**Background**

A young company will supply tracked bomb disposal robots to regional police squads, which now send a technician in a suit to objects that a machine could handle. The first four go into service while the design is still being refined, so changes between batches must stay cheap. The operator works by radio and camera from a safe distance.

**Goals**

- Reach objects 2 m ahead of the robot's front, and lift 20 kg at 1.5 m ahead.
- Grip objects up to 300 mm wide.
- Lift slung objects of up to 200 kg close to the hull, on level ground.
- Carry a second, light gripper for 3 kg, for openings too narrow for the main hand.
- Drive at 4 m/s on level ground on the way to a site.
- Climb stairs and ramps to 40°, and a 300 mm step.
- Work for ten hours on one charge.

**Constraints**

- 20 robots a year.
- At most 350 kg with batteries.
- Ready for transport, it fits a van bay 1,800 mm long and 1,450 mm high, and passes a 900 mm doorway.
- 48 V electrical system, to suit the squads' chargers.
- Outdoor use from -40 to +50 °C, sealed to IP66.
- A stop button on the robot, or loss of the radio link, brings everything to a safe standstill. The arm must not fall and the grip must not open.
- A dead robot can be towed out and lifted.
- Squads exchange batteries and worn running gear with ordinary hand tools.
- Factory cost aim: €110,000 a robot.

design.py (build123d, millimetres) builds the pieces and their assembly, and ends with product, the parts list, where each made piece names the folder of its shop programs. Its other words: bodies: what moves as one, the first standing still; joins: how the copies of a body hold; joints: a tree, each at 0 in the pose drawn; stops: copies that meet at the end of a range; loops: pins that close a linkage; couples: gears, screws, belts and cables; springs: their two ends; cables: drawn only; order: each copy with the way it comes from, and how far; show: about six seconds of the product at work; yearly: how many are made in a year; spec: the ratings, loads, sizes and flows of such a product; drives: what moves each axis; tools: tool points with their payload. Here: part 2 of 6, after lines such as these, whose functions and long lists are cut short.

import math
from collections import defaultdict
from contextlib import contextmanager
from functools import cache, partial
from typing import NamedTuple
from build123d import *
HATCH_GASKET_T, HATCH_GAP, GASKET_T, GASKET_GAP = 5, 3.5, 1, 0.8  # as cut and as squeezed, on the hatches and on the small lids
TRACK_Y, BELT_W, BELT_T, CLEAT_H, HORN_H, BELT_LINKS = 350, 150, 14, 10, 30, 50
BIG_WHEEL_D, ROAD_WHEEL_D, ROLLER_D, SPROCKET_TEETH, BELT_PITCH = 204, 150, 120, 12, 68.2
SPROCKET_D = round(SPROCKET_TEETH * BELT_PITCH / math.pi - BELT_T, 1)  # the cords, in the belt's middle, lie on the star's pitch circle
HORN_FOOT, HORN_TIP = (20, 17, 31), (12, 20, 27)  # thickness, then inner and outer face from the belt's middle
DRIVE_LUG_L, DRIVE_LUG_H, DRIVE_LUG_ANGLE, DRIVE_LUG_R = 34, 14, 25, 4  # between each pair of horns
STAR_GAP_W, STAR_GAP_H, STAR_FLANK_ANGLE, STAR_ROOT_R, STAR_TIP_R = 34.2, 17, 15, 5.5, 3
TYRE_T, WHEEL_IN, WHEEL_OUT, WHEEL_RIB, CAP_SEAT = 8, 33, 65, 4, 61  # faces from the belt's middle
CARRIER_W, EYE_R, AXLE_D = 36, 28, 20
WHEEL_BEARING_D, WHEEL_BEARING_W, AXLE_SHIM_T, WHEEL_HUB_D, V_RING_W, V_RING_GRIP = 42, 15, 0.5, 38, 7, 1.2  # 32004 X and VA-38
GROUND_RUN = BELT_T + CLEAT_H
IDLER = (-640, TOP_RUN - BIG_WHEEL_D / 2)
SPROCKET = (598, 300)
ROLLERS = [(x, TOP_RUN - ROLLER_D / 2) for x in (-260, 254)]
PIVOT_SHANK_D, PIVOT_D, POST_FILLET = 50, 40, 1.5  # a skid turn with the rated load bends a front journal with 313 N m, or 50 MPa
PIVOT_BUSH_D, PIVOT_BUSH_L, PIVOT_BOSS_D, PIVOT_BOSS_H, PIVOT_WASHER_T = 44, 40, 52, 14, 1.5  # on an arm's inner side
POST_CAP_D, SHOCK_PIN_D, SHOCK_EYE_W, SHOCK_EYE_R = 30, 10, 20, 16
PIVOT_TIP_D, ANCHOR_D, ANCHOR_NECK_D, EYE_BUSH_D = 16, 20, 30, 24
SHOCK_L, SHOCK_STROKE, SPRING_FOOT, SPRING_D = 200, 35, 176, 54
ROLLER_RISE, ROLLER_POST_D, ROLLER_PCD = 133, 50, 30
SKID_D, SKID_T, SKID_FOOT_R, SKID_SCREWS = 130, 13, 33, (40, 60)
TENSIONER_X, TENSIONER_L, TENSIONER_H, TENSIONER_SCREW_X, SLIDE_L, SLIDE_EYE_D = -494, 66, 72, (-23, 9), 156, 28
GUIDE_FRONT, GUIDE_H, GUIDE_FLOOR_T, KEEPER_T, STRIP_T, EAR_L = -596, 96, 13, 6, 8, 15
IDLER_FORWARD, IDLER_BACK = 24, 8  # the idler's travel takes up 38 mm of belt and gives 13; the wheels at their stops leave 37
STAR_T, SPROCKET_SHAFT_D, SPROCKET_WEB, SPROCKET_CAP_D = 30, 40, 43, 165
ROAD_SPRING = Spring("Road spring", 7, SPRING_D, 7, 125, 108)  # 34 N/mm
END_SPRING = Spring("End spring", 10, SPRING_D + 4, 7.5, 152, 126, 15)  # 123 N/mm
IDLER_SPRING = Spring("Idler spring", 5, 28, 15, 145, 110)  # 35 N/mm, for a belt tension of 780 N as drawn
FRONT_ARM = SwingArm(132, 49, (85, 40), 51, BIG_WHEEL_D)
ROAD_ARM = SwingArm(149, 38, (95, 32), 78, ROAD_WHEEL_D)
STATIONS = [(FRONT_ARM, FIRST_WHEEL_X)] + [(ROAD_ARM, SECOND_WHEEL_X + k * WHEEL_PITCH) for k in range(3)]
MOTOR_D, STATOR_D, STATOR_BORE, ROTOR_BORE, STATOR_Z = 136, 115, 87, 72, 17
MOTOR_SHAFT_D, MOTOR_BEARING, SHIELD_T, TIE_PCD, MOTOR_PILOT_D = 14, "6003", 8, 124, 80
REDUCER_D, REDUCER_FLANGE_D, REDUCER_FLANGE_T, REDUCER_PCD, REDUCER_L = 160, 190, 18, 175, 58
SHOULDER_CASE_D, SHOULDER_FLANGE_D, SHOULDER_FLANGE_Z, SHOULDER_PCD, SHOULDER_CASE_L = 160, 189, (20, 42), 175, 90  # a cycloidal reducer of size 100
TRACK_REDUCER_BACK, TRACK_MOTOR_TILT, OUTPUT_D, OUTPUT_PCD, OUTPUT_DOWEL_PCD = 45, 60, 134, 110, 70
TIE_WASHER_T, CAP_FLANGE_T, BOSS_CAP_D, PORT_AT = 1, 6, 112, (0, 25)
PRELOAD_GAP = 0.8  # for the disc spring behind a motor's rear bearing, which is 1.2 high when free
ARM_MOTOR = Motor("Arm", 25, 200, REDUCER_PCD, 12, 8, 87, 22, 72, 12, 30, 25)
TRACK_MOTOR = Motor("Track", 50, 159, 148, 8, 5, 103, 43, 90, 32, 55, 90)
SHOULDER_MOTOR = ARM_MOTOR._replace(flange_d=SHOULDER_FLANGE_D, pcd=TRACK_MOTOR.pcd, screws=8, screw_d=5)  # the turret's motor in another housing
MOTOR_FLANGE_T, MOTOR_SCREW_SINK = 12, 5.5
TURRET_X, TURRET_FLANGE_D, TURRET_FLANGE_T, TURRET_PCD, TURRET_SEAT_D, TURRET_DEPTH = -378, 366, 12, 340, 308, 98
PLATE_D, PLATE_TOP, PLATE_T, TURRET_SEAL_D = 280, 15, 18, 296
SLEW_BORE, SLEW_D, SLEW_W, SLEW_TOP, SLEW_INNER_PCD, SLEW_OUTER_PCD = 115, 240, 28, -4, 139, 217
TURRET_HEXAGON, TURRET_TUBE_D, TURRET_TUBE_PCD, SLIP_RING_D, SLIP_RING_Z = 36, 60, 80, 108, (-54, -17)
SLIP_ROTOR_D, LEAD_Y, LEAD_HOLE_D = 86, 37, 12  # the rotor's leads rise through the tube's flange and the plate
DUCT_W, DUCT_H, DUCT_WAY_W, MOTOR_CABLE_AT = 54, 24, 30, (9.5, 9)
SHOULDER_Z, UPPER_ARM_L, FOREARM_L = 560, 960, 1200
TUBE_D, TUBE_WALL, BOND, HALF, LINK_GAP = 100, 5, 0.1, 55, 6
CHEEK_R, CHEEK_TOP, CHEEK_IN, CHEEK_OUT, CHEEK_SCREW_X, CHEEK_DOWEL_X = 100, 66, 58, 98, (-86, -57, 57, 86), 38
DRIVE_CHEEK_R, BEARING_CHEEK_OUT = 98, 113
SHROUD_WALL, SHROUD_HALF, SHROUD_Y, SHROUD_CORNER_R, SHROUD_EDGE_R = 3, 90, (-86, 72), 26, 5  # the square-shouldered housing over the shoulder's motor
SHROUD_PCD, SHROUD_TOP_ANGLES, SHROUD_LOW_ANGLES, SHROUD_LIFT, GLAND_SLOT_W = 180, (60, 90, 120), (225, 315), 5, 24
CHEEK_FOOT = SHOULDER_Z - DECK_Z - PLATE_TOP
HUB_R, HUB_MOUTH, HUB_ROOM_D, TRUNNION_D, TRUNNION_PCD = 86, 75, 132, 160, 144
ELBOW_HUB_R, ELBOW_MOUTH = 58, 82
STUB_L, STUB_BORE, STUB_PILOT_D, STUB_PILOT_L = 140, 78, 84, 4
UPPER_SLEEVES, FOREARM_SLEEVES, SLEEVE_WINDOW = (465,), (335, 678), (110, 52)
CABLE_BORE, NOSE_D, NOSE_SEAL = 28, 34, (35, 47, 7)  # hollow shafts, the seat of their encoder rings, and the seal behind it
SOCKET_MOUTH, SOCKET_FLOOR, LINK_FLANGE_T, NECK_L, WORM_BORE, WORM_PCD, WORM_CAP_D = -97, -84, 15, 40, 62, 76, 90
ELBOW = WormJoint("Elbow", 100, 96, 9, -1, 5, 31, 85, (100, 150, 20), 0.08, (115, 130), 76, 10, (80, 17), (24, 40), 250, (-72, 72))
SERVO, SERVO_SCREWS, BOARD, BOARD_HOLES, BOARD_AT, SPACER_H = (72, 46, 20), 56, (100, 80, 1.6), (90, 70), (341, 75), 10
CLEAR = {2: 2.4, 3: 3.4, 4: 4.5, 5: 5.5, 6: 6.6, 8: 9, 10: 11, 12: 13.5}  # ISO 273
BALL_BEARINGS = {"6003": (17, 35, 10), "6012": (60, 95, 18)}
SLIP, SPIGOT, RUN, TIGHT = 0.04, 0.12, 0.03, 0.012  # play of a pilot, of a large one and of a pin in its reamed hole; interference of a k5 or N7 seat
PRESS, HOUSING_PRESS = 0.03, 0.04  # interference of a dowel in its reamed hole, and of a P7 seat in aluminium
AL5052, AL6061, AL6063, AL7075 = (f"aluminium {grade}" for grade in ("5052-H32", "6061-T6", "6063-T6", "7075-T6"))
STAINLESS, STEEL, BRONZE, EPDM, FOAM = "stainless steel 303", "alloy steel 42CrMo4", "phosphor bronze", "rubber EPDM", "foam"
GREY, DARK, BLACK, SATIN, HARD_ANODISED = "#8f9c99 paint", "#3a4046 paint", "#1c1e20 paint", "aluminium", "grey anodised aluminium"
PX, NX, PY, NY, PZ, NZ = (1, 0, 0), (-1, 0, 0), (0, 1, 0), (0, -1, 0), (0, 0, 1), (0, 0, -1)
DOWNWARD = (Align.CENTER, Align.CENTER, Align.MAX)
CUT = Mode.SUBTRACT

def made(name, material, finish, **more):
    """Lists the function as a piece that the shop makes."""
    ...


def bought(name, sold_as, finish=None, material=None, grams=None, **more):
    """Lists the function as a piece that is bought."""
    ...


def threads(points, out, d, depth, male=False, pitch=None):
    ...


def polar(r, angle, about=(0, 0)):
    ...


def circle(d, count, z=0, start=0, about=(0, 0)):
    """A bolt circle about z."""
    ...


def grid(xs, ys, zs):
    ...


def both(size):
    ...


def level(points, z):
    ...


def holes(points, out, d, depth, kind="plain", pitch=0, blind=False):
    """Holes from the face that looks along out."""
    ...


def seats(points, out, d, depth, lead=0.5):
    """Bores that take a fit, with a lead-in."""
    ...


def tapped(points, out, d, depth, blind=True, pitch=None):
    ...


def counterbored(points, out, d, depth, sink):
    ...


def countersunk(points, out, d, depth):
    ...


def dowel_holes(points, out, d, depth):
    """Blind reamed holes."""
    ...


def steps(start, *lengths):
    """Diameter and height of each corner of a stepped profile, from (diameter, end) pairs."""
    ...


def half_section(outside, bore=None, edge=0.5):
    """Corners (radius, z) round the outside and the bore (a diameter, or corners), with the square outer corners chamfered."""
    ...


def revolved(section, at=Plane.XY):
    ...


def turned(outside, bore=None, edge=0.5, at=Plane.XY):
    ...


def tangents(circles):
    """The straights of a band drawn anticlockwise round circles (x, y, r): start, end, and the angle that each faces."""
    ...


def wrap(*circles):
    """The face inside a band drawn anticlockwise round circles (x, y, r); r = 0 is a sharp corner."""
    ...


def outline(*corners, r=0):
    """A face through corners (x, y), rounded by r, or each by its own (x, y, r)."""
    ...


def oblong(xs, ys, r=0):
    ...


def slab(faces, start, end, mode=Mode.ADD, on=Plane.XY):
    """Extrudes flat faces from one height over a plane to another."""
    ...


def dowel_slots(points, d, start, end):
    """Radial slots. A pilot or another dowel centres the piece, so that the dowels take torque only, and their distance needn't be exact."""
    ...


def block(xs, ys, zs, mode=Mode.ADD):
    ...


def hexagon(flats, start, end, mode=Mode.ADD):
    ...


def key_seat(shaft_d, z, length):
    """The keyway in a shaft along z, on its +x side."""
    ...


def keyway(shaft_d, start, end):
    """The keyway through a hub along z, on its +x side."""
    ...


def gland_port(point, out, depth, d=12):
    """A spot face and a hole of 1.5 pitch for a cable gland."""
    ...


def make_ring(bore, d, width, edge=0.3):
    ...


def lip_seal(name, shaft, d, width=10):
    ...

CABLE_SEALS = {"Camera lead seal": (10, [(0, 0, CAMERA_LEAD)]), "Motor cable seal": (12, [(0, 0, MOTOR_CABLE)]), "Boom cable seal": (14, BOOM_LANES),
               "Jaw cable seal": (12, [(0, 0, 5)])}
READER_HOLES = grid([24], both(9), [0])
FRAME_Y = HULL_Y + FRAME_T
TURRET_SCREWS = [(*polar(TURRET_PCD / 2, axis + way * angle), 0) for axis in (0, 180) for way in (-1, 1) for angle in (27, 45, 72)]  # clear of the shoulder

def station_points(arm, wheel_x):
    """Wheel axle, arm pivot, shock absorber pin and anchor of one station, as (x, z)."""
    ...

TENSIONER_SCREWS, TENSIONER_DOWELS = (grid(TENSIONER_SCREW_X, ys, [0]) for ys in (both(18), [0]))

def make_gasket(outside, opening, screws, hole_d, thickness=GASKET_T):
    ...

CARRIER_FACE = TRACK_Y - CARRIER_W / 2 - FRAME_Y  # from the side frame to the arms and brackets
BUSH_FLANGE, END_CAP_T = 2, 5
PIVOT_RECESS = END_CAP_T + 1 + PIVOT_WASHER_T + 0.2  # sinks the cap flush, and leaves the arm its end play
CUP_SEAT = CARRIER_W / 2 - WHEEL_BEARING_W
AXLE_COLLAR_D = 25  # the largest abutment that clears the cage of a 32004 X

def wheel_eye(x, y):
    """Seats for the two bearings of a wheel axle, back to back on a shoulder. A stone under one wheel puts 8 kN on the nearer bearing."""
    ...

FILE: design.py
def make_swing_arm(arm, out):
    """A plain bar from outside, which is the side out along z. The bush goes in from behind, through a boss."""
    half, (lug_x, lug_y), inward = CARRIER_W / 2, arm.lug, (0, 0, -out)
    with BuildPart() as swing:
        with BuildSketch(Plane.XY.offset(-half)) as side:
            add(wrap((0, 0, EYE_R), (arm.length, 0, EYE_R)))
            add(wrap((lug_x - 22, 0, 12), (lug_x + 12, 0, 12), (lug_x, lug_y, 13)))
            fillet([v for v in side.vertices() if abs(v.X - lug_x) < 40 and abs(v.Y - EYE_R) < 0.3], 9)
        extrude(amount=CARRIER_W)
        slab(oblong((lug_x - 45, lug_x + 28), both(SHOCK_EYE_W / 2 + 0.3), 8.5), -lug_y - 14, 13 - lug_y, CUT, Plane.XZ)  # the clevis
        seats([(lug_x, lug_y, half)], PZ, SHOCK_PIN_D - PRESS, CARRIER_W)
        turned(steps(half, (PIVOT_BOSS_D, half + PIVOT_BOSS_H)), edge=0, at=Plane(z_dir=inward, origin=(0, 0, 0)))
        seats([(0, 0, -out * (half + PIVOT_BOSS_H))], inward, PIVOT_BUSH_D, PIVOT_BUSH_L - BUSH_FLANGE + 0.3)
        holes([(0, 0, out * half)], (0, 0, out), POST_CAP_D + 0.6, PIVOT_RECESS)
        holes([(0, 0, out * half)], (0, 0, out), PIVOT_TIP_D + 1, half)
        wheel_eye(arm.length, 0)
        if arm is FRONT_ARM:
            tapped(grid(SKID_SCREWS, [0], [-out * half]), inward, 8, 18.5)
    return swing.part


@made("Left front swing arm", AL7075, GREY)
def make_left_front_swing_arm():
    return make_swing_arm(FRONT_ARM, 1)


@made("Right front swing arm", AL7075, GREY)
def make_right_front_swing_arm():
    return make_swing_arm(FRONT_ARM, -1)


@made("Left road swing arm", AL7075, GREY)
def make_left_road_swing_arm():
    return make_swing_arm(ROAD_ARM, 1)


@made("Right road swing arm", AL7075, GREY)
def make_right_road_swing_arm():
    return make_swing_arm(ROAD_ARM, -1)


SKID_FOOT_H = WHEEL_IN - CARRIER_W / 2


@made("Belt skid", "acetal (POM)", "#16181a plastic")
def make_belt_skid():
    """A kerb presses the belt on to its rim, which lies in line with the inner wheels. The horns pass beside the rim and round the foot."""
    top = SKID_FOOT_H + SKID_T
    with BuildPart() as skid:
        slab(wrap((0, 0, SKID_FOOT_R), (SKID_SCREWS[1], 0, 12)), 0, SKID_FOOT_H)
        turned(steps(SKID_FOOT_H, (SKID_D, top)), edge=0)
        holes([(FRONT_ARM.length, 0, top)], PZ, BIG_WHEEL_D + 3, SKID_T + 1, None)  # room for the first wheel
        holes([(0, 0, top)], PZ, PIVOT_BOSS_D + 1, top)
        countersunk(grid(SKID_SCREWS, [0], [SKID_FOOT_H - 1]), PZ, 8, SKID_FOOT_H - 1)
    return skid.part


@made("Roller bracket", AL7075, SATIN)
def make_roller_bracket():
    half = CARRIER_W / 2
    with BuildPart() as bracket:
        slab(outline((-14, -32, 12), (14, -32, 12), (38, 0, 30), (38, 62, 6), (22, 70, 12), (22, ROLLER_RISE), (-22, ROLLER_RISE), (-22, 70, 12),
                     (-38, 62, 6), (-38, 0, 30)), -half, half)
        slab(wrap((-10, ROLLER_RISE - 40, 12), (10, ROLLER_RISE - 40, 12), (0, ROLLER_RISE, EYE_R)), -half, half)
        wheel_eye(0, ROLLER_RISE)
        holes(circle(ROLLER_PCD, 4, half), PZ, CLEAR[8], CARRIER_W)
        holes(grid(both(19), [44], [half]), PZ, 16, CARRIER_W)
    return bracket.part


# The tensioner's x runs back from the middle of its foot, and its z out from the side frame.
GUIDE_X, SLIDE_END = GUIDE_FRONT - TENSIONER_X, SLIDE_L + IDLER[0] - TENSIONER_X
EAR_X = (SLIDE_END + IDLER_BACK, SLIDE_END + IDLER_BACK + EAR_L)
GUIDE_TOP, SLIDE_Z = CARRIER_FACE + CARRIER_W + 0.2, CARRIER_FACE + CARRIER_W / 2
STRIP_X, KEEPER_SCREWS = (GUIDE_X + 6, SLIDE_END - 2), grid((GUIDE_X + 10, (GUIDE_X + SLIDE_END) / 2, SLIDE_END - 10), both(GUIDE_H / 2 - 6), [0])
SPRING_FLOOR, DRAW_ROD_L, DRAW_ROD_IN = SLIDE_L + IDLER_BACK - IDLER_SPRING.fitted, 180, 18  # the floor from the idler's axis


@made("Tensioner block", AL6061, HARD_ANODISED)
def make_tensioner_block():
    """Its guide reaches forward between the idler's twin wheels. The spring bears on the ear, which also stops the slide both ways."""
    back = EYE_R + 0.1 + STRIP_T
    with BuildPart() as tensioner:
        slab(oblong(both(TENSIONER_L / 2), both(TENSIONER_H / 2), 4), 0, CARRIER_FACE - GUIDE_FLOOR_T)
        slab(oblong((GUIDE_X, EAR_X[1]), both(GUIDE_H / 2), 4), CARRIER_FACE - GUIDE_FLOOR_T - 0.2, GUIDE_TOP)
        slab(oblong((GUIDE_X - 10, EAR_X[0]), both(EYE_R + 1), 4.2), CARRIER_FACE - 0.2, GUIDE_TOP, CUT)
        slab(oblong((STRIP_X[0] - 0.1, STRIP_X[1] + 0.1), both(back), 4.2), CARRIER_FACE - 0.2, GUIDE_TOP, CUT)
        counterbored(level(TENSIONER_SCREWS, CARRIER_FACE - 0.2), PZ, 8, CARRIER_FACE - 0.2, 13.8)
        dowel_holes(TENSIONER_DOWELS[:1], NZ, 8 + RUN, 11)
        dowel_slots(TENSIONER_DOWELS[1:], 8, 0, 11)
        tapped(level(KEEPER_SCREWS, GUIDE_TOP), PZ, 5, 12)
        holes([(EAR_X[1], 0, SLIDE_Z)], PX, CLEAR[10], EAR_L)
    return tensioner.part


@made("Guide strip", "acetal (POM)", "#33383d plastic")
def make_guide_strip():
    """Lies in a recess of the guide, under the keeper."""
    with BuildPart() as strip:
        slab(outline((STRIP_X[0], 0), (STRIP_X[1], 0), (STRIP_X[1], STRIP_T, 4.5), (STRIP_X[0], STRIP_T, 4.5)), 0, CARRIER_W + 0.4)
    return strip.part


@made("Guide keeper", AL6061, HARD_ANODISED)
def make_guide_keeper():
    with BuildPart() as keeper:
        slab(oblong((GUIDE_X, EAR_X[0]), both(GUIDE_H / 2), 4), 0, KEEPER_T)
        holes([(SLIDE_END - 24, 0, 0)], NZ, SLIDE_EYE_D, KEEPER_T)  # shows how far the slide has come forward
        holes(KEEPER_SCREWS, NZ, CLEAR[5], KEEPER_T)
    return keeper.part


@made("Idler slide", AL7075, HARD_ANODISED)
def make_idler_slide():
    half = CARRIER_W / 2
    with BuildPart() as slide:
        slab(wrap((0, 0, EYE_R), (SLIDE_L - 4, 4 - EYE_R, 4), (SLIDE_L - 4, EYE_R - 4, 4)), -half, half)
        wheel_eye(0, 0)
        holes([(SLIDE_L, 0, 0)], PX, IDLER_SPRING.d + 1.5, SLIDE_L - SPRING_FLOOR)
        tapped([(SPRING_FLOOR, 0, 0)], PX, 10, DRAW_ROD_IN + 2)
    return slide.part


@bought("Draw rod with thread lock", f"ROD M10x{DRAW_ROD_L}", "stainless steel")
def make_draw_rod():
    """Its nut is the idler's front stop. Run down on the ear, it draws the idler back for a change of belts."""
    with BuildPart() as rod:
        turned(steps(-DRAW_ROD_L, (10, 0)))
    return rod.part


@made("Wheel axle", STAINLESS, "stainless steel")
def make_wheel_axle():
    """The hub caps draw the wheels and inner rings on to its collar and shim."""
    end, seat = CAP_SEAT - 0.5, CARRIER_W / 2 - 0.2
    with BuildPart() as axle:
        turned(steps(-end, (AXLE_D - SLIP, -seat), (AXLE_D + TIGHT, -CUP_SEAT), (AXLE_COLLAR_D, CUP_SEAT - AXLE_SHIM_T), (AXLE_D + TIGHT, seat), (AXLE_D - SLIP, end)))
        for way in (-1, 1):
            tapped([(0, 0, way * end)], (0, 0, way), 8, 16)
    return axle.part


bought("Axle shim", f"shim ring {AXLE_D} x {AXLE_COLLAR_D}, 0.3 to 0.7 thick, chosen for an end play of 0.02 to 0.08", "steel", "steel")(
    partial(make_ring, AXLE_D + 0.1, AXLE_COLLAR_D, AXLE_SHIM_T, 0))


@bought("Wheel seal", "V-ring seal VA-38, low-temperature nbr, 9 wide and 7 as fitted", "black rubber", "rubber NBR")
def make_wheel_seal():
    """Turns with the wheel's hub. Its lip runs on the carrier's face, round the bearing."""
    r = (WHEEL_HUB_D - V_RING_GRIP) / 2
    with BuildPart() as seal:
        revolved([(r, 2.5), (r + 5.5, 0), (r + 6, 0.8), (r + 1.8, 3.2), (r + 4, 4), (r + 4, V_RING_W), (r, V_RING_W)])
    return seal.part


def make_wheel(d, ribs):
    rim = d - 2 * TYRE_T
    with BuildPart() as wheel:
        turned(steps(CARRIER_W / 2, (27, CARRIER_W / 2 + 2), (WHEEL_HUB_D, CARRIER_W / 2 + V_RING_W), (WHEEL_HUB_D + 6, WHEEL_IN), (rim, WHEEL_OUT)),
               steps(CARRIER_W / 2, (AXLE_D, CAP_SEAT), (rim - 10, WHEEL_OUT)))
        with BuildSketch(Plane.XY.offset(WHEEL_IN + 4)) as pockets:
            Circle(rim / 2 - 5.5)
            Circle(24, mode=CUT)
            with PolarLocations(rim / 4, ribs):
                Rectangle(rim / 2, WHEEL_RIB, mode=CUT)
            fillet(pockets.vertices(), 4.2)
        extrude(amount=WHEEL_OUT, mode=CUT)
    return wheel.part


@made("Big wheel", AL6061, DARK)
def make_big_wheel():
    return make_wheel(BIG_WHEEL_D, 12)


@made("Road wheel", AL6061, DARK)
def make_road_wheel():
    return make_wheel(ROAD_WHEEL_D, 12)


@made("Roller wheel", AL6061, DARK)
def make_roller_wheel():
    return make_wheel(ROLLER_D, 8)


def make_tyre(d):
    with BuildPart() as tyre:
        turned(steps(WHEEL_IN, (d, WHEEL_OUT)), d - 2 * TYRE_T + BOND, 1)
    return tyre.part


@made("Big tyre", "rubber NR", "#41464b rubber")
def make_big_tyre():
    return make_tyre(BIG_WHEEL_D)


@made("Road tyre", "rubber NR", "#41464b rubber")
def make_road_tyre():
    return make_tyre(ROAD_WHEEL_D)


@made("Roller tyre", "rubber NR", "#41464b rubber")
def make_roller_tyre():
    return make_tyre(ROLLER_D)


SHOCK = f"oil shock absorber with piggyback reservoir and bushed eyes, {SHOCK_L} x {SHOCK_STROKE}"
SHOCK_END, RESERVOIR_X = -124, -50
ROD_SHOULDER = -SPRING_FOOT - 5


@bought("Shock body", SHOCK, BLACK, "aluminium", 260)
def make_shock_body():
    with BuildPart() as body:
        slab(wrap((0, 0, SHOCK_EYE_R), (0, -22, 14)), *both(SHOCK_EYE_W / 2), on=Plane.XZ)
        turned(steps(SHOCK_END, (34, -20)), steps(SHOCK_END, (12.1, SHOCK_END + 8), (26.1, -70), (0, -20)))
        block((RESERVOIR_X, 0), both(9), (-40, -22))
        turned(steps(-88, (30, -8)), edge=3, at=Plane((RESERVOIR_X, 0, 0)))
        holes([(0, SHOCK_EYE_W, 0)], PY, EYE_BUSH_D, 2 * SHOCK_EYE_W)
    return body.part


@bought("Shock rod", SHOCK, "chrome", "steel", 120)
def make_shock_rod():
    bumper = SHOCK_END - SHOCK_STROKE
    with BuildPart() as rod:
        turned(steps(-SHOCK_L + 6, (18, ROD_SHOULDER + 2), (12, ROD_SHOULDER + 8), (28, bumper), (12, SHOCK_END + 8), (26, SHOCK_END + 16)), edge=0)
        turned(steps(-SHOCK_EYE_W / 2, (22, SHOCK_EYE_W / 2)), at=Plane((0, 0, -SHOCK_L), z_dir=PY))
        holes([(0, SHOCK_EYE_W, -SHOCK_L)], PY, SHOCK_PIN_D + 2 * RUN, 2 * SHOCK_EYE_W)
    return rod.part


@bought("Shock eye bush", SHOCK, "#55585a plastic", "PA6-GF30", 4)
def make_shock_eye_bush():
    """Either end is chamfered to pass over the fillet of the anchor post's journal."""
    bore, mouth = ANCHOR_D + SLIP, ANCHOR_D + SLIP + 2 * POST_FILLET
    with BuildPart() as bush:
        turned(steps(0, (EYE_BUSH_D, SHOCK_EYE_W)), [(mouth, 0), (bore, POST_FILLET), (bore, SHOCK_EYE_W - POST_FILLET), (mouth, SHOCK_EYE_W)], 0)
    return bush.part


bought("Shock collar", SHOCK, SATIN, "aluminium", 25)(partial(make_ring, 34, SPRING_D + 2, 8, 1))
bought("Shock knob", SHOCK, "#3c50d2 paint", "aluminium", 8)(partial(make_ring, 0, 20, 14, 2))


@bought("Spring retainer", "slotted spring retainer 54 for a 12 mm shock rod, hardened steel", BLACK, "steel", 73)
def make_spring_retainer():
    with BuildPart() as retainer:
        turned(steps(0, (SPRING_D, 5)), steps(0, (18.1, 2), (12.1, 5)))
        block((0, SPRING_D), both(6.05), (0, 5), CUT)
    return retainer.part


@bought("Stroke spacer", f"clip-on stroke spacer 28 x {END_SPRING.spacer} for a 12 mm shock rod", "black plastic", "PA6", 8)
def make_stroke_spacer():
    with BuildPart() as spacer:
        turned(steps(0, (28, END_SPRING.spacer)), 12)
        block((0, 28), both(6), (0, END_SPRING.spacer), CUT)
    return spacer.part


def make_spring(spring):
    return make_ring(spring.d - 2 * spring.wire, spring.d, spring.fitted, 0)


@made("Road spring", "spring steel", BLACK)
def make_road_spring():
    return make_spring(ROAD_SPRING)


@made("End spring", "spring steel", BLACK)
def make_end_spring():
    return make_spring(END_SPRING)


@made("Idler spring", "spring steel", BLACK)
def make_idler_spring():
    return make_spring(IDLER_SPRING)


@made("Sprocket drum", AL6061, BLACK)
def make_sprocket_drum():
    with BuildPart() as drum:
        turned(steps(STAR_T / 2, (80, WHEEL_IN), (SPROCKET_D, WHEEL_OUT)), steps(STAR_T / 2, (SPROCKET_SHAFT_D, SPROCKET_WEB), (SPROCKET_D - 16, WHEEL_OUT)))
        keyway(SPROCKET_SHAFT_D, STAR_T / 2, SPROCKET_WEB)
    return drum.part


@made("Sprocket star", AL7075, BLACK)
def make_sprocket_star():
    """Runs between the belt's two rows of horns, and pushes its drive lugs. Each gap clears a lug's whole way in and out."""
    r = SPROCKET_D / 2
    flank = [(r - depth, STAR_GAP_W / 2 - depth * math.tan(math.radians(STAR_FLANK_ANGLE))) for depth in (-2, STAR_GAP_H)]
    gap = outline(flank[0], (*flank[1], STAR_ROOT_R), (flank[1][0], -flank[1][1], STAR_ROOT_R), (flank[0][0], -flank[0][1]))
    with BuildPart() as star:
        with BuildSketch(Plane.XY.offset(-STAR_T / 2)) as teeth:
            Circle(r)
            with PolarLocations(0, SPROCKET_TEETH):
                add(gap, mode=CUT)
            fillet([corner for corner in teeth.vertices() if math.hypot(corner.X, corner.Y) > r - 0.1], STAR_TIP_R)
            with PolarLocations(60, 6, 15):
                Circle(15, mode=CUT)
        extrude(amount=STAR_T)
        seats([(0, 0, STAR_T / 2)], PZ, SPROCKET_SHAFT_D, STAR_T)
        keyway(SPROCKET_SHAFT_D, *both(STAR_T / 2))
    return star.part


SPROCKET_CAP_T, SPROCKET_PETALS = 24, 9


def sprocket_cap_blank(sink_d=2.24 * 12):
    return half_section([(SPROCKET_CAP_D, 0), (SPROCKET_CAP_D, SPROCKET_CAP_T - 3), (SPROCKET_CAP_D - 6, SPROCKET_CAP_T)],
                        [(CLEAR[12], 0), (CLEAR[12], SPROCKET_CAP_T - (sink_d - CLEAR[12]) / 2), (sink_d, SPROCKET_CAP_T)])


@made("Sprocket cap", AL6061, "#6c7a76 paint")
def make_sprocket_cap():
    with BuildPart() as cap:
        revolved(sprocket_cap_blank())
        with BuildSketch(Plane.XY.offset(SPROCKET_CAP_T - 8)) as petals:
            Circle(SPROCKET_CAP_D / 2 - 7)
            Circle(41, mode=CUT)
            with PolarLocations(SPROCKET_CAP_D / 4, SPROCKET_PETALS):
                Rectangle(SPROCKET_CAP_D / 2, 6, mode=CUT)
            fillet(petals.vertices(), 11)
        extrude(amount=8, mode=CUT)
        holes(circle(SPROCKET_CAP_D + 2, SPROCKET_PETALS, SPROCKET_CAP_T), PZ, 16, SPROCKET_CAP_T, None)  # a notch between the petals
        countersunk([(0, 0, SPROCKET_CAP_T)], PZ, 12, SPROCKET_CAP_T)
    return cap.part


def belt_circles(beyond=0):
    """The wheels that shape the belt, anticlockwise from the sprocket."""
    wheels = [(SPROCKET, SPROCKET_D), (ROLLERS[1], ROLLER_D), (IDLER, BIG_WHEEL_D),
              (station_points(*STATIONS[0])[0], BIG_WHEEL_D), (station_points(*STATIONS[-1])[0], ROAD_WHEEL_D)]
    return [(*centre, d / 2 + beyond) for centre, d in wheels]


def belt_places(offset):
    """One place a link on the belt's inner face, spaced along the cords, with y pointing out of the belt."""
    circles = belt_circles(BELT_T / 2)
    runs, spans = tangents(circles), []
    for (x, y, r), before, run in zip(circles, runs[-1:] + runs, runs):
        spans += [(math.radians((run[2] - before[2]) % 360) * r, (x, y), r, before[2]), (math.dist(run[0], run[1]), run[0], 0, run[2])]
    pitch, found = sum(span[0] for span in spans) / BELT_LINKS, []
    for link in range(BELT_LINKS):
        left = (link + offset) * pitch
        for length, start, r, facing in spans:
            if left < length:
                facing += math.degrees(left / r) if r else 0
                point = polar(r, facing, start) if r else polar(left, facing + 90, start)
                found.append(Location(polar(-BELT_T / 2, facing, point), facing - 90))
                break
            left -= length
    return found


SPROCKET_PHASE = tangents(belt_circles())[-1][2] + 180 / SPROCKET_TEETH  # the first lug on the sprocket


@bought("Track belt", f"rubber track belt {BELT_W} x {BELT_PITCH} x {BELT_LINKS}, steel cords, twin guide horns with drive lugs between them", "#26292b rubber", "rubber NR", 12500)
def make_track_belt():
    """Four lugs or more lie in the star. At the drive's peak each takes 540 N, which shears its foot with 0.5 MPa. The horns only guide."""
    sunk, slope = 2, math.tan(math.radians(DRIVE_LUG_ANGLE))
    foot, tip = DRIVE_LUG_L / 2 + sunk * slope, DRIVE_LUG_L / 2 - DRIVE_LUG_H * slope
    with BuildPart() as cleat:
        slab(outline((-12, BELT_T - 3), (12, BELT_T - 3), (6, GROUND_RUN), (-6, GROUND_RUN)), 0, BELT_W / 2)
    with BuildPart() as horns:
        slab(outline((-foot, sunk), (-tip, -DRIVE_LUG_H, DRIVE_LUG_R), (tip, -DRIVE_LUG_H, DRIVE_LUG_R), (foot, sunk)), *both(HORN_TIP[1]))
        for side in (-1, 1):
            for height, (thickness, inner, outer) in ((sunk, HORN_FOOT), (-HORN_H, HORN_TIP)):
                with BuildSketch(Plane.XZ.offset(-height)), Locations((0, side * (inner + outer) / 2)):
                    Rectangle(thickness, outer - inner)
            loft()
    with BuildPart() as belt:
        slab(wrap(*belt_circles(BELT_T)), *both(BELT_W / 2))
        slab(wrap(*belt_circles()), *both(BELT_W / 2), CUT)
        with Locations(*belt_places(0.5), *[place * Pos(0, 0, -BELT_W / 2) for place in belt_places(0)]):
            add(cleat.part)
        with Locations(*belt_places(0.5)):
            add(horns.part)
    return belt.part


# =============================================================== Motors and reducers
# A motor's z runs back from its flange; a reducer's z runs from the motor to its output.

MOTOR_STUB, MOTOR_PILOT_H = 26, 3
MOTOR_BEARING_SEAT, BEARING_W = BALL_BEARINGS[MOTOR_BEARING][1] + 0.02, BALL_BEARINGS[MOTOR_BEARING][2]  # G7: the front ring is bonded, and the rear one slides
TIE_SCREWS = circle(TIE_PCD, 6)


@bought("Bearing spring", "ball bearing disc spring 34.6 x 22.4 x 0.5, 1.2 high, 120 N", "blackened steel", "spring steel", 2, flexible=True)
def make_bearing_spring():
    """Lets a motor's rear bearing float, and preloads both."""
    with BuildPart() as spring:
        revolved([(17.3, 0), (17.3, 0.5), (11.2, PRELOAD_GAP + 0.2), (11.2, PRELOAD_GAP - 0.3)])
    return spring.part


def motor_screws(motor, z):
    return circle(motor.pcd, motor.screws, z, 180 / motor.screws)


def shroud_screws(angles, z):
    return [(*polar(SHROUD_PCD / 2, angle), z) for angle in angles]


def make_motor_housing(motor):
    with BuildPart() as housing:
        turned(steps(-MOTOR_PILOT_H, (MOTOR_PILOT_D - SLIP, 0), (motor.flange_d, MOTOR_FLANGE_T), (MOTOR_D, motor.shield_z)),
               steps(-MOTOR_PILOT_H, (30, -1), (MOTOR_BEARING_SEAT, BEARING_W - 1), (STATOR_D - 4, STATOR_Z), (STATOR_D + 0.05, motor.shield_z)))
        if motor is SHOULDER_MOTOR:  # the shroud lies on its flange
            counterbored(motor_screws(motor, MOTOR_FLANGE_T), PZ, motor.screw_d, MOTOR_FLANGE_T, MOTOR_SCREW_SINK)
            tapped(shroud_screws(SHROUD_TOP_ANGLES + SHROUD_LOW_ANGLES, MOTOR_FLANGE_T), PZ, 4, MOTOR_FLANGE_T, False)
        else:
            holes(motor_screws(motor, MOTOR_FLANGE_T), PZ, CLEAR[motor.screw_d], MOTOR_FLANGE_T)
        tapped(level(TIE_SCREWS, motor.shield_z), PZ, 5, 17)
        gland_port((0, -MOTOR_D / 2, motor.gland_z), NY, 14, motor.gland)
    return housing.part


def make_motor_shaft(motor):
    journal, rotor_end, rear = BALL_BEARINGS[MOTOR_BEARING][0] + TIGHT, STATOR_Z + motor.stack + 2, motor.shield_z - 5
    with BuildPart() as shaft:
        turned(steps(-MOTOR_STUB, (MOTOR_SHAFT_D - 0.02, -2), (journal, BEARING_W - 1), (22, STATOR_Z - 5), (ROTOR_BORE + 5, STATOR_Z - 2), (ROTOR_BORE - SLIP, rotor_end),
                     (22, rear), (journal, rear + BEARING_W + 1), (MOTOR_SHAFT_D - 0.02, motor.brake_z + motor.brake_l + 11)))
        for z in (10 - MOTOR_STUB, motor.brake_z + 11):
            key_seat(MOTOR_SHAFT_D, z, 16)
    return shaft.part

def make_motor_shield(motor):
    """Carries the rear bearing; the brake's disc rubs on its back."""
    with BuildPart() as shield:
        turned(steps(-5, (50, -3), (STATOR_D, 0), (MOTOR_D, SHIELD_T)), steps(-5, (MOTOR_BEARING_SEAT, BEARING_W - 5 + PRELOAD_GAP), (20, SHIELD_T)))
        holes(level(TIE_SCREWS, SHIELD_T), PZ, CLEAR[5], SHIELD_T)
        tapped(circle(motor.brake_pcd, 3, SHIELD_T, 90), PZ, 4, SHIELD_T + 3, False)
        holes([(0, -50, SHIELD_T)], PZ, 9, SHIELD_T + 3)  # the brake's and encoder's leads
    return shield.part


def motor_cap_blank(motor):
    """An arm motor's cap is a dished boss on a flange."""
    length = motor.cap_l
    d, dish = (MOTOR_D, (84, 108)) if motor is TRACK_MOTOR else (BOSS_CAP_D, (76, 96))
    flange = [(MOTOR_D, 0)] if motor is TRACK_MOTOR else [(MOTOR_D, 0), (MOTOR_D, CAP_FLANGE_T), (d, CAP_FLANGE_T)]
    return half_section([*flange, (d, length - 1), (d - 2, length)], [(d - 6, 0), (d - 6, length - 10), (0, length - 10), (0, length - 6), (dish[0], length - 6), (dish[1], length)])


def make_motor_cap(motor):
    with BuildPart() as cap:
        revolved(motor_cap_blank(motor))
        if motor is TRACK_MOTOR:
            holes(level(TIE_SCREWS, motor.cap_l), PZ, CLEAR[5], 10)
        else:
            holes(level(TIE_SCREWS, CAP_FLANGE_T), PZ, CLEAR[5], CAP_FLANGE_T)
            tapped([(*PORT_AT, motor.cap_l - 6)], PZ, 6, 4, False)  # the port for the leak test, closed by a screw
    return cap.part


def make_stator(motor):
    with BuildPart() as stator:
        turned(steps(-6.5, (STATOR_D - 6, 0), (STATOR_D, motor.stack), (STATOR_D - 6, motor.stack + 6.5)),
               steps(-6.5, (STATOR_BORE + 3, 0), (STATOR_BORE, motor.stack), (STATOR_BORE + 3, motor.stack + 6.5)))
    return stator.part


def make_brake_body(motor):
    with BuildPart() as body:
        turned(steps(0, (motor.brake_d, motor.brake_l)), steps(0, (motor.brake_pcd - 10, 6), (26, motor.brake_l)))
        holes(circle(motor.brake_pcd, 3, 0, 90), NZ, 4.3, motor.brake_l)
        block(both(6), (-motor.brake_d, -44), (0, motor.brake_l), CUT)
    return body.part


def make_brake_disc(motor):
    with BuildPart() as disc:
        turned(steps(0.1, (motor.brake_pcd - 12, 5.9), (24, 20)), MOTOR_SHAFT_D)
        keyway(MOTOR_SHAFT_D, 0, 20)
    return disc.part


def make_motor_encoder(motor):
    with BuildPart() as encoder:
        turned(steps(0, (motor.brake_pcd + 9, 2), (50, 12)), steps(0, (16, 3), (33, 10), (16, 12)))
        holes(circle(motor.brake_pcd, 3, 0, 90), NZ, 4.3, 2)
        block(both(6), (-motor.brake_d, -36), (0, 2), CUT)
    return encoder.part


for motor, sold_as, grams, holds in (
        (ARM_MOTOR, "potted frameless motor 115 x 25, bore 72, 4.3 N m, 48 V, Hall sensors and thermistor", 1290, (5, 620)),
        (TRACK_MOTOR, "potted frameless motor 115 x 50, bore 72, 8.2 N m, 48 V winding for 5500 rpm, Hall sensors and thermistor", 2400, (22, 1500))):
    bought(f"{motor.name} motor stator", sold_as, "copper", "laminated silicon steel", 0.72 * grams)(partial(make_stator, motor))
    bought(f"{motor.name} motor rotor", sold_as, "nickel", "steel ring with neodymium magnets", 0.28 * grams)(
        partial(make_ring, ROTOR_BORE, STATOR_BORE - 1.2, motor.stack + 4))
    sold_as = f"spring-applied holding brake {holds[0]} N m, 24 V, bore 14, {motor.brake_d} x {motor.brake_l}"
    bought(f"{motor.name} brake body", sold_as, "zinc steel", "mild steel S235", 0.9 * holds[1])(partial(make_brake_body, motor))
    bought(f"{motor.name} brake disc", sold_as, "black plastic", "steel hub with linings", 0.1 * holds[1])(partial(make_brake_disc, motor))
    sold_as = f"magnetic kit encoder 50, bore 14, 4096 steps, on a {motor.brake_pcd} circle"
    bought(f"{motor.name} motor encoder", sold_as, "black plastic", "PBT-GF30", 40)(partial(make_motor_encoder, motor))
    bought(f"{motor.name} encoder wheel", sold_as, "steel", "stainless steel", 25)(partial(make_ring, MOTOR_SHAFT_D, 32, 6))


@made("Arm motor housing", AL6061, GREY)
def make_arm_motor_housing():
    return make_motor_housing(ARM_MOTOR)


@made("Shoulder motor housing", AL6061, GREY)
def make_shoulder_motor_housing():
    return make_motor_housing(SHOULDER_MOTOR)


@made("Track motor housing", AL6061, GREY)
def make_track_motor_housing():
    return make_motor_housing(TRACK_MOTOR)


@made("Arm motor shaft", STEEL, "steel")
def make_arm_motor_shaft():
    return make_motor_shaft(ARM_MOTOR)


@made("Track motor shaft", STEEL, "steel")
def make_track_motor_shaft():
    return make_motor_shaft(TRACK_MOTOR)


@made("Arm motor shield", "stainless steel 420", "stainless steel")
def make_arm_motor_shield():
    return make_motor_shield(ARM_MOTOR)


@made("Track motor shield", "stainless steel 420", "stainless steel")
def make_track_motor_shield():
    return make_motor_shield(TRACK_MOTOR)


@made("Arm motor cap", AL6061, GREY)
def make_arm_motor_cap():
    return make_motor_cap(ARM_MOTOR)


@made("Track motor cap", AL6061, GREY)
def make_track_motor_cap():
    return make_motor_cap(TRACK_MOTOR)


def reducer_bore(end, neck):
    """The room in a reducer's case: the motor's pilot, the input, and the collar and neck of the output."""
    return steps(0, (MOTOR_PILOT_D, MOTOR_PILOT_H + 0.5), (26.2, 8), (40.2, MOTOR_STUB + 2), (OUTPUT_D + 10.2, end - 6), (neck + 0.2, end))


def make_reducer_input():
    with BuildPart() as sleeve:
        turned(steps(4, (26, 8.1), (40, MOTOR_STUB + 1.9)), MOTOR_SHAFT_D)
        keyway(MOTOR_SHAFT_D, 4, MOTOR_STUB + 2)
    return sleeve.part


def make_turret_reducer_case():
    with BuildPart() as case:
        turned(steps(0, (REDUCER_FLANGE_D, REDUCER_FLANGE_T), (REDUCER_D - SLIP, REDUCER_L - 9)), reducer_bore(REDUCER_L - 9, OUTPUT_D))
        holes(circle(REDUCER_PCD, 12, 0, 15), NZ, CLEAR[8], REDUCER_FLANGE_T)
    return case.part


def output_collar(end):
    return steps(MOTOR_STUB + 2.1, (OUTPUT_D + 10, end - 6.1))


SHOULDER_REDUCER = ("cycloidal reducer size 100 with planetary input stage, 644 to 1, 1000 N m at 15 rpm and 1950 N m at 1.6 rpm, peak 2500 N m, "
                    "on its own angular bearings, sealed")
TURRET_REDUCER = "strain wave reducer unit 45, 160 to 1, 402 N m, hexagon output shaft 36 h7, with absolute encoder on its output"
TRACK_REDUCER = "planetary reducer 160, 15 to 1, 400 N m, output shaft 40 on taper roller bearings, double lip seal"
OUTPUT_HOLES, SHOULDER_MOTOR_HOLES = circle(OUTPUT_PCD, 12, SHOULDER_CASE_L, 15), motor_screws(SHOULDER_MOTOR, 0)
TURRET_SHAFT_END, ENCODER_SOCKET, ENCODER_SOCKET_L = REDUCER_L + 30, (0, REDUCER_FLANGE_D / 2, REDUCER_FLANGE_T / 2), 16
TRACK_CASE_L = TRACK_REDUCER_BACK + 50
TRACK_SHOULDER = TRACK_REDUCER_BACK + TRACK_Y - FRAME_Y - SPROCKET_WEB
TRACK_SHAFT_END = TRACK_SHOULDER + 2 * SPROCKET_WEB - 1
TRACK_MOTOR_HOLES = motor_screws(TRACK_MOTOR, 0)
for name, sold_as in (("Shoulder", SHOULDER_REDUCER), ("Turret", TURRET_REDUCER), ("Track", TRACK_REDUCER)):
    bought(f"{name} reducer input", sold_as, "steel", "steel", 200)(make_reducer_input)
bought("Turret reducer case", TURRET_REDUCER, "steel", "steel", 4200)(make_turret_reducer_case)
bought("Turret encoder socket", TURRET_REDUCER, "nickel", "brass", 15)(partial(make_ring, 0, 12, ENCODER_SOCKET_L))  # keyed, on the rim of the case's flange


def shoulder_screws(z):
    return circle(SHOULDER_PCD, 16, z, 11.25)


@bought("Shoulder reducer case", SHOULDER_REDUCER, GREY, "steel", 6000, threads=threads(SHOULDER_MOTOR_HOLES, NZ, 5, 12))
def make_shoulder_reducer_case():
    (back, seat), end = SHOULDER_FLANGE_Z, SHOULDER_CASE_L - 9
    with BuildPart() as case:
        turned(steps(0, (SHOULDER_CASE_D, back), (SHOULDER_FLANGE_D, seat), (SHOULDER_CASE_D - SPIGOT, end)), reducer_bore(end, OUTPUT_D))
        holes(shoulder_screws(back), NZ, CLEAR[8], seat - back)
        holes(SHOULDER_MOTOR_HOLES, NZ, 5, 12)
    return case.part


@bought("Shoulder reducer output", SHOULDER_REDUCER, "steel", "steel", 4700, threads=threads(OUTPUT_HOLES, PZ, 12, 20))
def make_shoulder_reducer_output():
    with BuildPart() as output:
        turned(output_collar(SHOULDER_CASE_L - 9) + steps(SHOULDER_CASE_L - 15.1, (OUTPUT_D, SHOULDER_CASE_L)))
        holes(OUTPUT_HOLES, PZ, 12, 20)
        holes(circle(OUTPUT_DOWEL_PCD, 2, SHOULDER_CASE_L), PZ, 12 + RUN, 14)
    return output.part


@bought("Turret reducer output", TURRET_REDUCER, "steel", "steel", 2400)
def make_turret_reducer_output():
    with BuildPart() as output:
        turned(output_collar(REDUCER_L - 9) + steps(REDUCER_L - 15.1, (OUTPUT_D, REDUCER_L - 8), (50, REDUCER_L - 1)))
        hexagon(TURRET_HEXAGON - SLIP, REDUCER_L - 1, TURRET_SHAFT_END)
    return output.part


@bought("Track reducer case", TRACK_REDUCER, DARK, "aluminium and steel", 4600, threads=threads(TRACK_MOTOR_HOLES, NZ, 5, 12))
def make_track_reducer_case():
    with BuildPart() as case:
        turned(steps(0, (REDUCER_D, TRACK_REDUCER_BACK), (REDUCER_FLANGE_D, TRACK_REDUCER_BACK + REDUCER_FLANGE_T), (REDUCER_D - 4, TRACK_CASE_L)), reducer_bore(TRACK_CASE_L, 50))
        holes(circle(REDUCER_PCD, 12, TRACK_REDUCER_BACK, 15), NZ, CLEAR[8], REDUCER_FLANGE_T)
        holes(TRACK_MOTOR_HOLES, NZ, 5, 12)
    return case.part


@bought("Track reducer output", TRACK_REDUCER, "steel", "steel", 4200, threads=threads([(0, 0, TRACK_SHAFT_END)], PZ, 12, 28))
def make_track_reducer_output():
    with BuildPart() as output:
        turned(output_collar(TRACK_CASE_L) + steps(TRACK_CASE_L - 6.1, (50, TRACK_SHOULDER), (SPROCKET_SHAFT_D - 0.02, TRACK_SHAFT_END)))
        key_seat(SPROCKET_SHAFT_D, TRACK_SHOULDER + SPROCKET_WEB, 80)
        holes([(0, 0, TRACK_SHAFT_END)], PZ, 12, 28)
    return output.part


# =============================================================== Turret and shoulder

SLEW_SEAT = SLEW_TOP - SLEW_W
PLATE_UNDER = PLATE_TOP - PLATE_T
TUBE_FLOAT = 1  # over the shoulder of the reducer's shaft, so that the slewing bearing alone sets the height
TUBE_TOP, TUBE_FOOT, TUBE_FLANGE_T = -8, -TURRET_DEPTH - REDUCER_FLANGE_T + REDUCER_L - 1 + TUBE_FLOAT, 8
CHEEK_SCREW_Z, TAB_Z, TURRET_CABLE_Z = CHEEK_IN + 13, -59, -43
DUCT_SCREWS, CHEEK_DOWELS = grid(both(21), both(22), [0]), grid(both(CHEEK_DOWEL_X), both(CHEEK_SCREW_Z), [0])
TRUNNION_SEAL = (70, 85, 8)
lip_seal("Turret seal", PLATE_D, TURRET_SEAL_D)
lip_seal("Trunnion seal", *TRUNNION_SEAL)


@made("Turret housing", AL6061, GREY)
def make_turret_housing():
    with BuildPart() as housing:
        turned(steps(-TURRET_DEPTH, (REDUCER_FLANGE_D + 2, SLEW_SEAT - 20), (SLEW_D + 16, -14), (TURRET_SEAT_D, 0), (TURRET_FLANGE_D, TURRET_FLANGE_T)),
               steps(-TURRET_DEPTH, (REDUCER_D, SLEW_SEAT - 2), (192, SLEW_SEAT), (SLEW_D, SLEW_TOP - 1), (PLATE_D + 4, 2), (TURRET_SEAL_D, TURRET_FLANGE_T)))
        countersunk(level(TURRET_SCREWS, TURRET_FLANGE_T), PZ, 10, TURRET_FLANGE_T)  # the shoulder motor's cable sweeps 8 over this face
        tapped(circle(SLEW_OUTER_PCD, 12, SLEW_SEAT, 15), PZ, 8, 20, False)
        tapped(circle(REDUCER_PCD, 12, -TURRET_DEPTH, 15), NZ, 8, 17)
        holes([(-REDUCER_FLANGE_D / 2 - 1, 0, TAB_Z)], NX, CLEAR[5], 18)
        holes([(SLEW_D / 2 + 8, 0, TURRET_CABLE_Z)], PX, 16, 50)
    return housing.part


SLEWING = f"bolted crossed roller bearing {SLEW_BORE} x {SLEW_D} x {SLEW_W}, static 135 kN, both rings counterbored"


@bought("Slewing bearing outer ring", SLEWING, "steel", "bearing steel", 3970)
def make_slewing_outer_ring():
    with BuildPart() as ring:
        turned(steps(0, (SLEW_D, SLEW_W)), 178.5)
        counterbored(circle(SLEW_OUTER_PCD, 12, SLEW_W, 15), PZ, 8, SLEW_W, 9)
    return ring.part


@bought("Slewing bearing inner ring", SLEWING, "steel", "bearing steel", 2830)
def make_slewing_inner_ring():
    with BuildPart() as ring:
        turned(steps(0, (178, SLEW_W)), SLEW_BORE)
        counterbored(circle(SLEW_INNER_PCD, 12), NZ, 8, SLEW_W, 9)
    return ring.part


def turret_plate_blank():
    return half_section(steps(TUBE_TOP, (SLEW_BORE - SLIP, SLEW_TOP), (160, PLATE_UNDER), (PLATE_D, PLATE_TOP)), steps(TUBE_TOP, (50, TUBE_TOP + 4), (36, PLATE_TOP)))


@made("Turret plate", AL7075, GREY)
def make_turret_plate():
    with BuildPart() as plate:
        revolved(turret_plate_blank())
        slab(wrap((0, -LEAD_Y, LEAD_HOLE_D / 2 + 0.5), (0, 0, LEAD_HOLE_D / 2 + 0.5)), TUBE_TOP, PLATE_TOP, CUT)  # the trunk bends over in this slot
        holes([(0, LEAD_Y, PLATE_TOP)], PZ, LEAD_HOLE_D, PLATE_TOP - TUBE_TOP)
        tapped(circle(SLEW_INNER_PCD, 12, SLEW_TOP), NZ, 8, 13)
        counterbored(grid(CHEEK_SCREW_X, both(CHEEK_SCREW_Z), [PLATE_UNDER]), NZ, 10, PLATE_T, 10)
        dowel_holes(level(CHEEK_DOWELS, PLATE_TOP), PZ, 8 - PRESS, 10)
        counterbored(circle(TURRET_TUBE_PCD, 8, PLATE_TOP, 22.5), PZ, 8, PLATE_TOP - TUBE_TOP, 11)
        tapped(level(DUCT_SCREWS, PLATE_TOP), PZ, 4, 12)
    return plate.part


def turret_tube_blank():
    return half_section(steps(TUBE_FOOT, (TURRET_TUBE_D, TUBE_TOP - TUBE_FLANGE_T), (100, TUBE_TOP), (50 - SPIGOT, TUBE_TOP + 3)), TURRET_HEXAGON - 1)


@made("Turret tube", STEEL, "blackened steel")
def make_turret_tube():
    with BuildPart() as tube:
        revolved(turret_tube_blank())
        hexagon(TURRET_HEXAGON, TUBE_FOOT, TUBE_TOP + 3, CUT)
        tapped(circle(TURRET_TUBE_PCD, 8, TUBE_TOP, 22.5), PZ, 8, TUBE_FLANGE_T, False)
        holes(grid([0], both(LEAD_Y), [TUBE_TOP]), PZ, LEAD_HOLE_D, TUBE_FLANGE_T)
    return tube.part


SLIP_RING = "through-bore slip ring 60 x 108, 2 x 60 A, 4 x 10 A, CAN and two Ethernet pairs, rotor leads through the end face"
TAB = (0.1 - REDUCER_D / 2, 0, TAB_Z)
bought("Turret slip ring rotor", SLIP_RING, "brass", "brass and epoxy", 250)(partial(make_ring, TURRET_TUBE_D + SLIP, SLIP_ROTOR_D, SLIP_RING_Z[1] - SLIP_RING_Z[0]))


@bought("Turret slip ring stator", SLIP_RING, "black plastic", "aluminium", 350, threads=threads([TAB], NX, 5, 14))
def make_turret_slip_ring_stator():
    with BuildPart() as stator:
        turned(steps(TAB_Z - 5, (2 * -TAB[0], TAB_Z + 7)), 90)
        block((-REDUCER_D, -40), both(7), (TAB_Z - 5, TAB_Z + 7), Mode.INTERSECT)  # the torque tab
        turned(steps(SLIP_RING_Z[0], (SLIP_RING_D, SLIP_RING_Z[1])), SLIP_ROTOR_D + 0.4)
        holes([TAB], NX, 5, 14)
    return stator.part


@made("Cable duct", AL6061, GREY)
def make_cable_duct():
    with BuildPart() as duct:
        slab(oblong(both(DUCT_W / 2), both(CHEEK_IN - 0.2), 1), 0, DUCT_H)
        block(both(DUCT_WAY_W / 2), both(CHEEK_IN), (0, DUCT_H - 3), CUT)
        counterbored(level(DUCT_SCREWS, DUCT_H), PZ, 4, DUCT_H, 4.5)
    return duct.part


def cheek_face(inset=0, r=3):
    half, foot = CHEEK_R - inset, inset + r - CHEEK_FOOT
    return wrap(*[(x, 0, CHEEK_TOP - inset) for x in both(CHEEK_TOP - CHEEK_R)], (r - half, foot, r), (half - r, foot, r))


CHEEK_ROOM_Z, CHEEK_WALL, CHEEK_COVER_T, SHOULDER_SERVO_AT = -85, 12, 6, (-62, -41)
CHEEK_CABLE_HOLE = (MOTOR_CABLE_AT[0], MOTOR_CABLE_AT[1] - CHEEK_FOOT, CHEEK_OUT)
CHEEK_COVER_SCREWS = grid(both(CHEEK_R - CHEEK_WALL / 2), (0, -65), [0]) + grid(both(34), [CHEEK_TOP - CHEEK_WALL / 2], [0]) + grid(both(72), [CHEEK_WALL / 2 - CHEEK_FOOT], [0])


def cheek_foot(z):
    tapped(grid(CHEEK_SCREW_X, [-CHEEK_FOOT], [z]), NY, 10, 20)
    dowel_holes(grid(both(CHEEK_DOWEL_X), [-CHEEK_FOOT], [z]), NY, 8 + RUN, 11)


def drum_face(inset, foot):
    """Round over the shoulder's axis, and upright down to foot."""
    r = DRIVE_CHEEK_R - inset
    return wrap((0, 0, r), (3 - r, foot + 3, 3), (r - 3, foot + 3, 3))


@made("Drive cheek", AL6061, GREY)
def make_drive_cheek():
    """The reducer's flange lies on its outer face, and nothing else lies under that flange's screws."""
    with BuildPart() as cheek:
        slab(drum_face(0, -CHEEK_FOOT), CHEEK_IN, CHEEK_OUT)
        seats([(0, 0, CHEEK_OUT)], PZ, SHOULDER_CASE_D, CHEEK_OUT - CHEEK_IN)
        tapped(shoulder_screws(CHEEK_OUT), PZ, 8, 21)
        cheek_foot(CHEEK_SCREW_Z)
        holes([CHEEK_CABLE_HOLE], PZ, CABLE_SEALS["Motor cable seal"][0], CHEEK_OUT - CHEEK_IN)
    return cheek.part


@made("Bearing cheek", AL6061, GREY)
def make_bearing_cheek():
    _, d, width = BALL_BEARINGS["6012"]
    with BuildPart() as cheek:
        slab(cheek_face(), -BEARING_CHEEK_OUT, -CHEEK_IN)
        slab(cheek_face(CHEEK_WALL, 10.5), -BEARING_CHEEK_OUT, CHEEK_ROOM_Z, CUT)
        seats([(0, 0, CHEEK_ROOM_Z)], NZ, d - TIGHT, width)
        seats([(0, 0, -CHEEK_IN)], PZ, TRUNNION_SEAL[1], -CHEEK_ROOM_Z - CHEEK_IN - width)
        tapped(level(CHEEK_COVER_SCREWS, -BEARING_CHEEK_OUT), NZ, 4, 12)
        cheek_foot(-CHEEK_SCREW_Z)
        way, back = DUCT_WAY_W / 2 + 3, 5 - BEARING_CHEEK_OUT  # the cables' way widens toward the servo drive
        slab(outline((way, 0), (-way, 0), (-way, -CHEEK_SCREW_Z), (-46, CHEEK_ROOM_Z - 3, 9), (-46, back, 9), (way, back, 9)), CHEEK_FOOT - 20, CHEEK_FOOT, CUT, Plane.XZ)
    return cheek.part


def servo_holes(at, turn=0):
    return circle(SERVO_SCREWS, 2, 0, turn, at)


@made("Cheek gasket", EPDM, "black rubber")
def make_cheek_gasket():
    return make_gasket(cheek_face(), cheek_face(CHEEK_WALL, 10.5), CHEEK_COVER_SCREWS, CLEAR[4])


@made("Cheek cover", AL5052, GREY)
def make_cheek_cover():
    with BuildPart() as cover:
        slab(cheek_face(), -CHEEK_COVER_T, 0)
        countersunk(level(CHEEK_COVER_SCREWS + servo_holes(SHOULDER_SERVO_AT, 90), -CHEEK_COVER_T), NZ, 4, CHEEK_COVER_T)
        tapped(READER_HOLES, PZ, 3, CHEEK_COVER_T, False)
    return cover.part


SHOULDER_MOTOR_Z = CHEEK_OUT + SHOULDER_FLANGE_Z[1]
HUB_WEB, HUB_BACK_X, TRUNNION_T, RING_STAND, BEVEL = (32, SHOULDER_MOTOR_Z - SHOULDER_CASE_L), (25, HUB_MOUTH), 8, 5 + GASKET_GAP, 8
STUB_SCREWS = grid(both(40), both(45), [0])
SHROUD_SEAT = SHOULDER_MOTOR_Z + MOTOR_FLANGE_T
SHROUD_FRONT = SHOULDER_MOTOR_Z + ARM_MOTOR.brake_z + CAP_FLANGE_T + TIE_WASHER_T + 6 + SHROUD_WALL  # over the heads of the cap's screws


def shroud_face(inset):
    half, low, top, r = SHROUD_HALF - inset, SHROUD_Y[0] + inset, SHROUD_Y[1] - inset, SHROUD_CORNER_R - inset
    return outline((-half, low, 10 - inset), (half, low, 10 - inset), (half, top, r), (-half, top, r))


@made("Shoulder shroud", "PA12", GREY)
def make_shoulder_shroud():
    """Carries the drive cheek's round on over the reducer, and stands square over the motor, whose cap is its boss. It drains through its open foot."""
    step, wells = SHROUD_SEAT + SHROUD_WALL, shroud_screws(SHROUD_LOW_ANGLES, SHROUD_FRONT)
    with BuildPart() as shroud:
        slab(drum_face(0, SHROUD_LIFT - CHEEK_FOOT), CHEEK_OUT + 0.5, step)
        fillet(shroud.edges().group_by(Axis.Z)[-1], 2)
        slab(shroud_face(0), SHROUD_SEAT, SHROUD_FRONT)
        fillet(shroud.edges().group_by(Axis.Z)[-1], SHROUD_EDGE_R)
        slab(drum_face(SHROUD_WALL, -CHEEK_FOOT), CHEEK_OUT, SHROUD_SEAT, CUT)
        slab(shroud_face(SHROUD_WALL), step, SHROUD_FRONT - SHROUD_WALL, CUT)
        with Locations(*level(wells, SHROUD_FRONT - 1)):
            Cylinder(7, SHROUD_FRONT - 1 - step, align=DOWNWARD)
        holes([(0, 0, step)], PZ, MOTOR_D + 1, SHROUD_WALL)
        holes([(0, 0, SHROUD_FRONT)], PZ, BOSS_CAP_D + 1.5, SHROUD_WALL)
        block(both(GLAND_SLOT_W / 2), (-CHEEK_FOOT, 0), (CHEEK_OUT, SHOULDER_MOTOR_Z + ARM_MOTOR.gland_z + GLAND_SLOT_W / 2), CUT)
        holes(wells, PZ, 9, SHROUD_FRONT - step)
        holes(shroud_screws(SHROUD_TOP_ANGLES + SHROUD_LOW_ANGLES, step), PZ, CLEAR[4], SHROUD_WALL)
    return shroud.part


def stub_seat(mouth, y, depth):
    """Where a tube's stub is screwed to a hub."""
    seats([(mouth, y, 0)], PX, STUB_PILOT_D, STUB_PILOT_L + 0.5)
    holes([(mouth, y, 0)], PX, STUB_BORE, depth)
    tapped([(mouth, y + dy, z) for z, dy, _ in STUB_SCREWS], PX, 10, 18)


def back_bevels(xs, y):
    """The two long edges of a housing's back: start, end and size."""
    return [((xs[1], y, HALF), (xs[0], y, HALF), BEVEL), ((xs[0], y, -HALF), (xs[1], y, -HALF), BEVEL)]


def bevel_back(y):
    slab([outline((y, side * HALF), (y + BEVEL, side * HALF), (y, side * (HALF - BEVEL))) for side in (-1, 1)], -200, 200, CUT, Plane.YZ)


@made("Shoulder hub", AL7075, GREY)
def make_shoulder_hub():
    mouth, tube_y = HUB_MOUTH, -ELBOW.centres
    with BuildPart() as hub:
        slab(wrap((0, 0, HUB_R), (HUB_BACK_X[0], tube_y - HALF, 0), (mouth, tube_y - HALF, 0), (mouth, tube_y + HALF, 0)), -HALF, HALF)
        bevel_back(tube_y - HALF)
        seats([(0, 0, HALF)], PZ, OUTPUT_D + 0.1, HALF - HUB_WEB[1])
        holes([(0, 0, -HALF)], NZ, HUB_ROOM_D, HALF + HUB_WEB[0])
        seats([(0, 0, -HALF)], NZ, TRUNNION_D, TRUNNION_T)
        holes(circle(OUTPUT_PCD, 12, HUB_WEB[1], 15), PZ, CLEAR[12], HUB_WEB[1] - HUB_WEB[0])
        dowel_slots(circle(OUTPUT_DOWEL_PCD, 2, 0), 12, HUB_WEB[1] - 11, HUB_WEB[1])
        tapped(circle(TRUNNION_PCD, 6, TRUNNION_T - HALF, 30), NZ, 6, 12)
        stub_seat(mouth, tube_y, 50)
        holes([(mouth - 50, tube_y + 14, 0)], PX, 50, 35)  # the cables' way
    return hub.part


@made("Trunnion", AL7075, HARD_ANODISED)
def make_trunnion():
    """Its z runs from the hub's face into the bearing cheek."""
    bore, _, width = BALL_BEARINGS["6012"]
    end = -CHEEK_ROOM_Z - HALF
    with BuildPart() as trunnion:
        turned(steps(-TRUNNION_T, (TRUNNION_D - SPIGOT, 0), (TRUNNION_SEAL[0], end - width), (bore + TIGHT, end), (NOSE_D + 6, end + RING_STAND), (NOSE_D - SLIP, end + RING_STAND + 4)), CABLE_BORE)
        countersunk(circle(TRUNNION_PCD, 6, 0, 30), PZ, 6, TRUNNION_T)
    return trunnion.part


# =============================================================== Links

TUBE_END, STUB_PIN_Z = SOCKET_MOUTH - LINK_FLANGE_T - NECK_L, LINK_FLANGE_T + STUB_L / 2
UPPER_TUBE = (HUB_MOUTH + LINK_FLANGE_T, UPPER_ARM_L + TUBE_END)
FOREARM_TUBE = (ELBOW_MOUTH + LINK_FLANGE_T, FOREARM_L + TUBE_END)
LINK_FLANGE_SCREWS = grid(both(45), both(45), [0])
RAIL_SCREW_X, SLEEVE_BORE_Y = (-93, -38, 38, 93), -0.2  # the screws draw the rail's side of the bore on to the tube
SLEEVE_LID_SCREWS = grid((-108, -38, 38, 108), both(31), [0])


def window_face(x=0):
    return oblong((x - SLEEVE_WINDOW[0] / 2, x + SLEEVE_WINDOW[0] / 2), both(SLEEVE_WINDOW[1] / 2), 9)
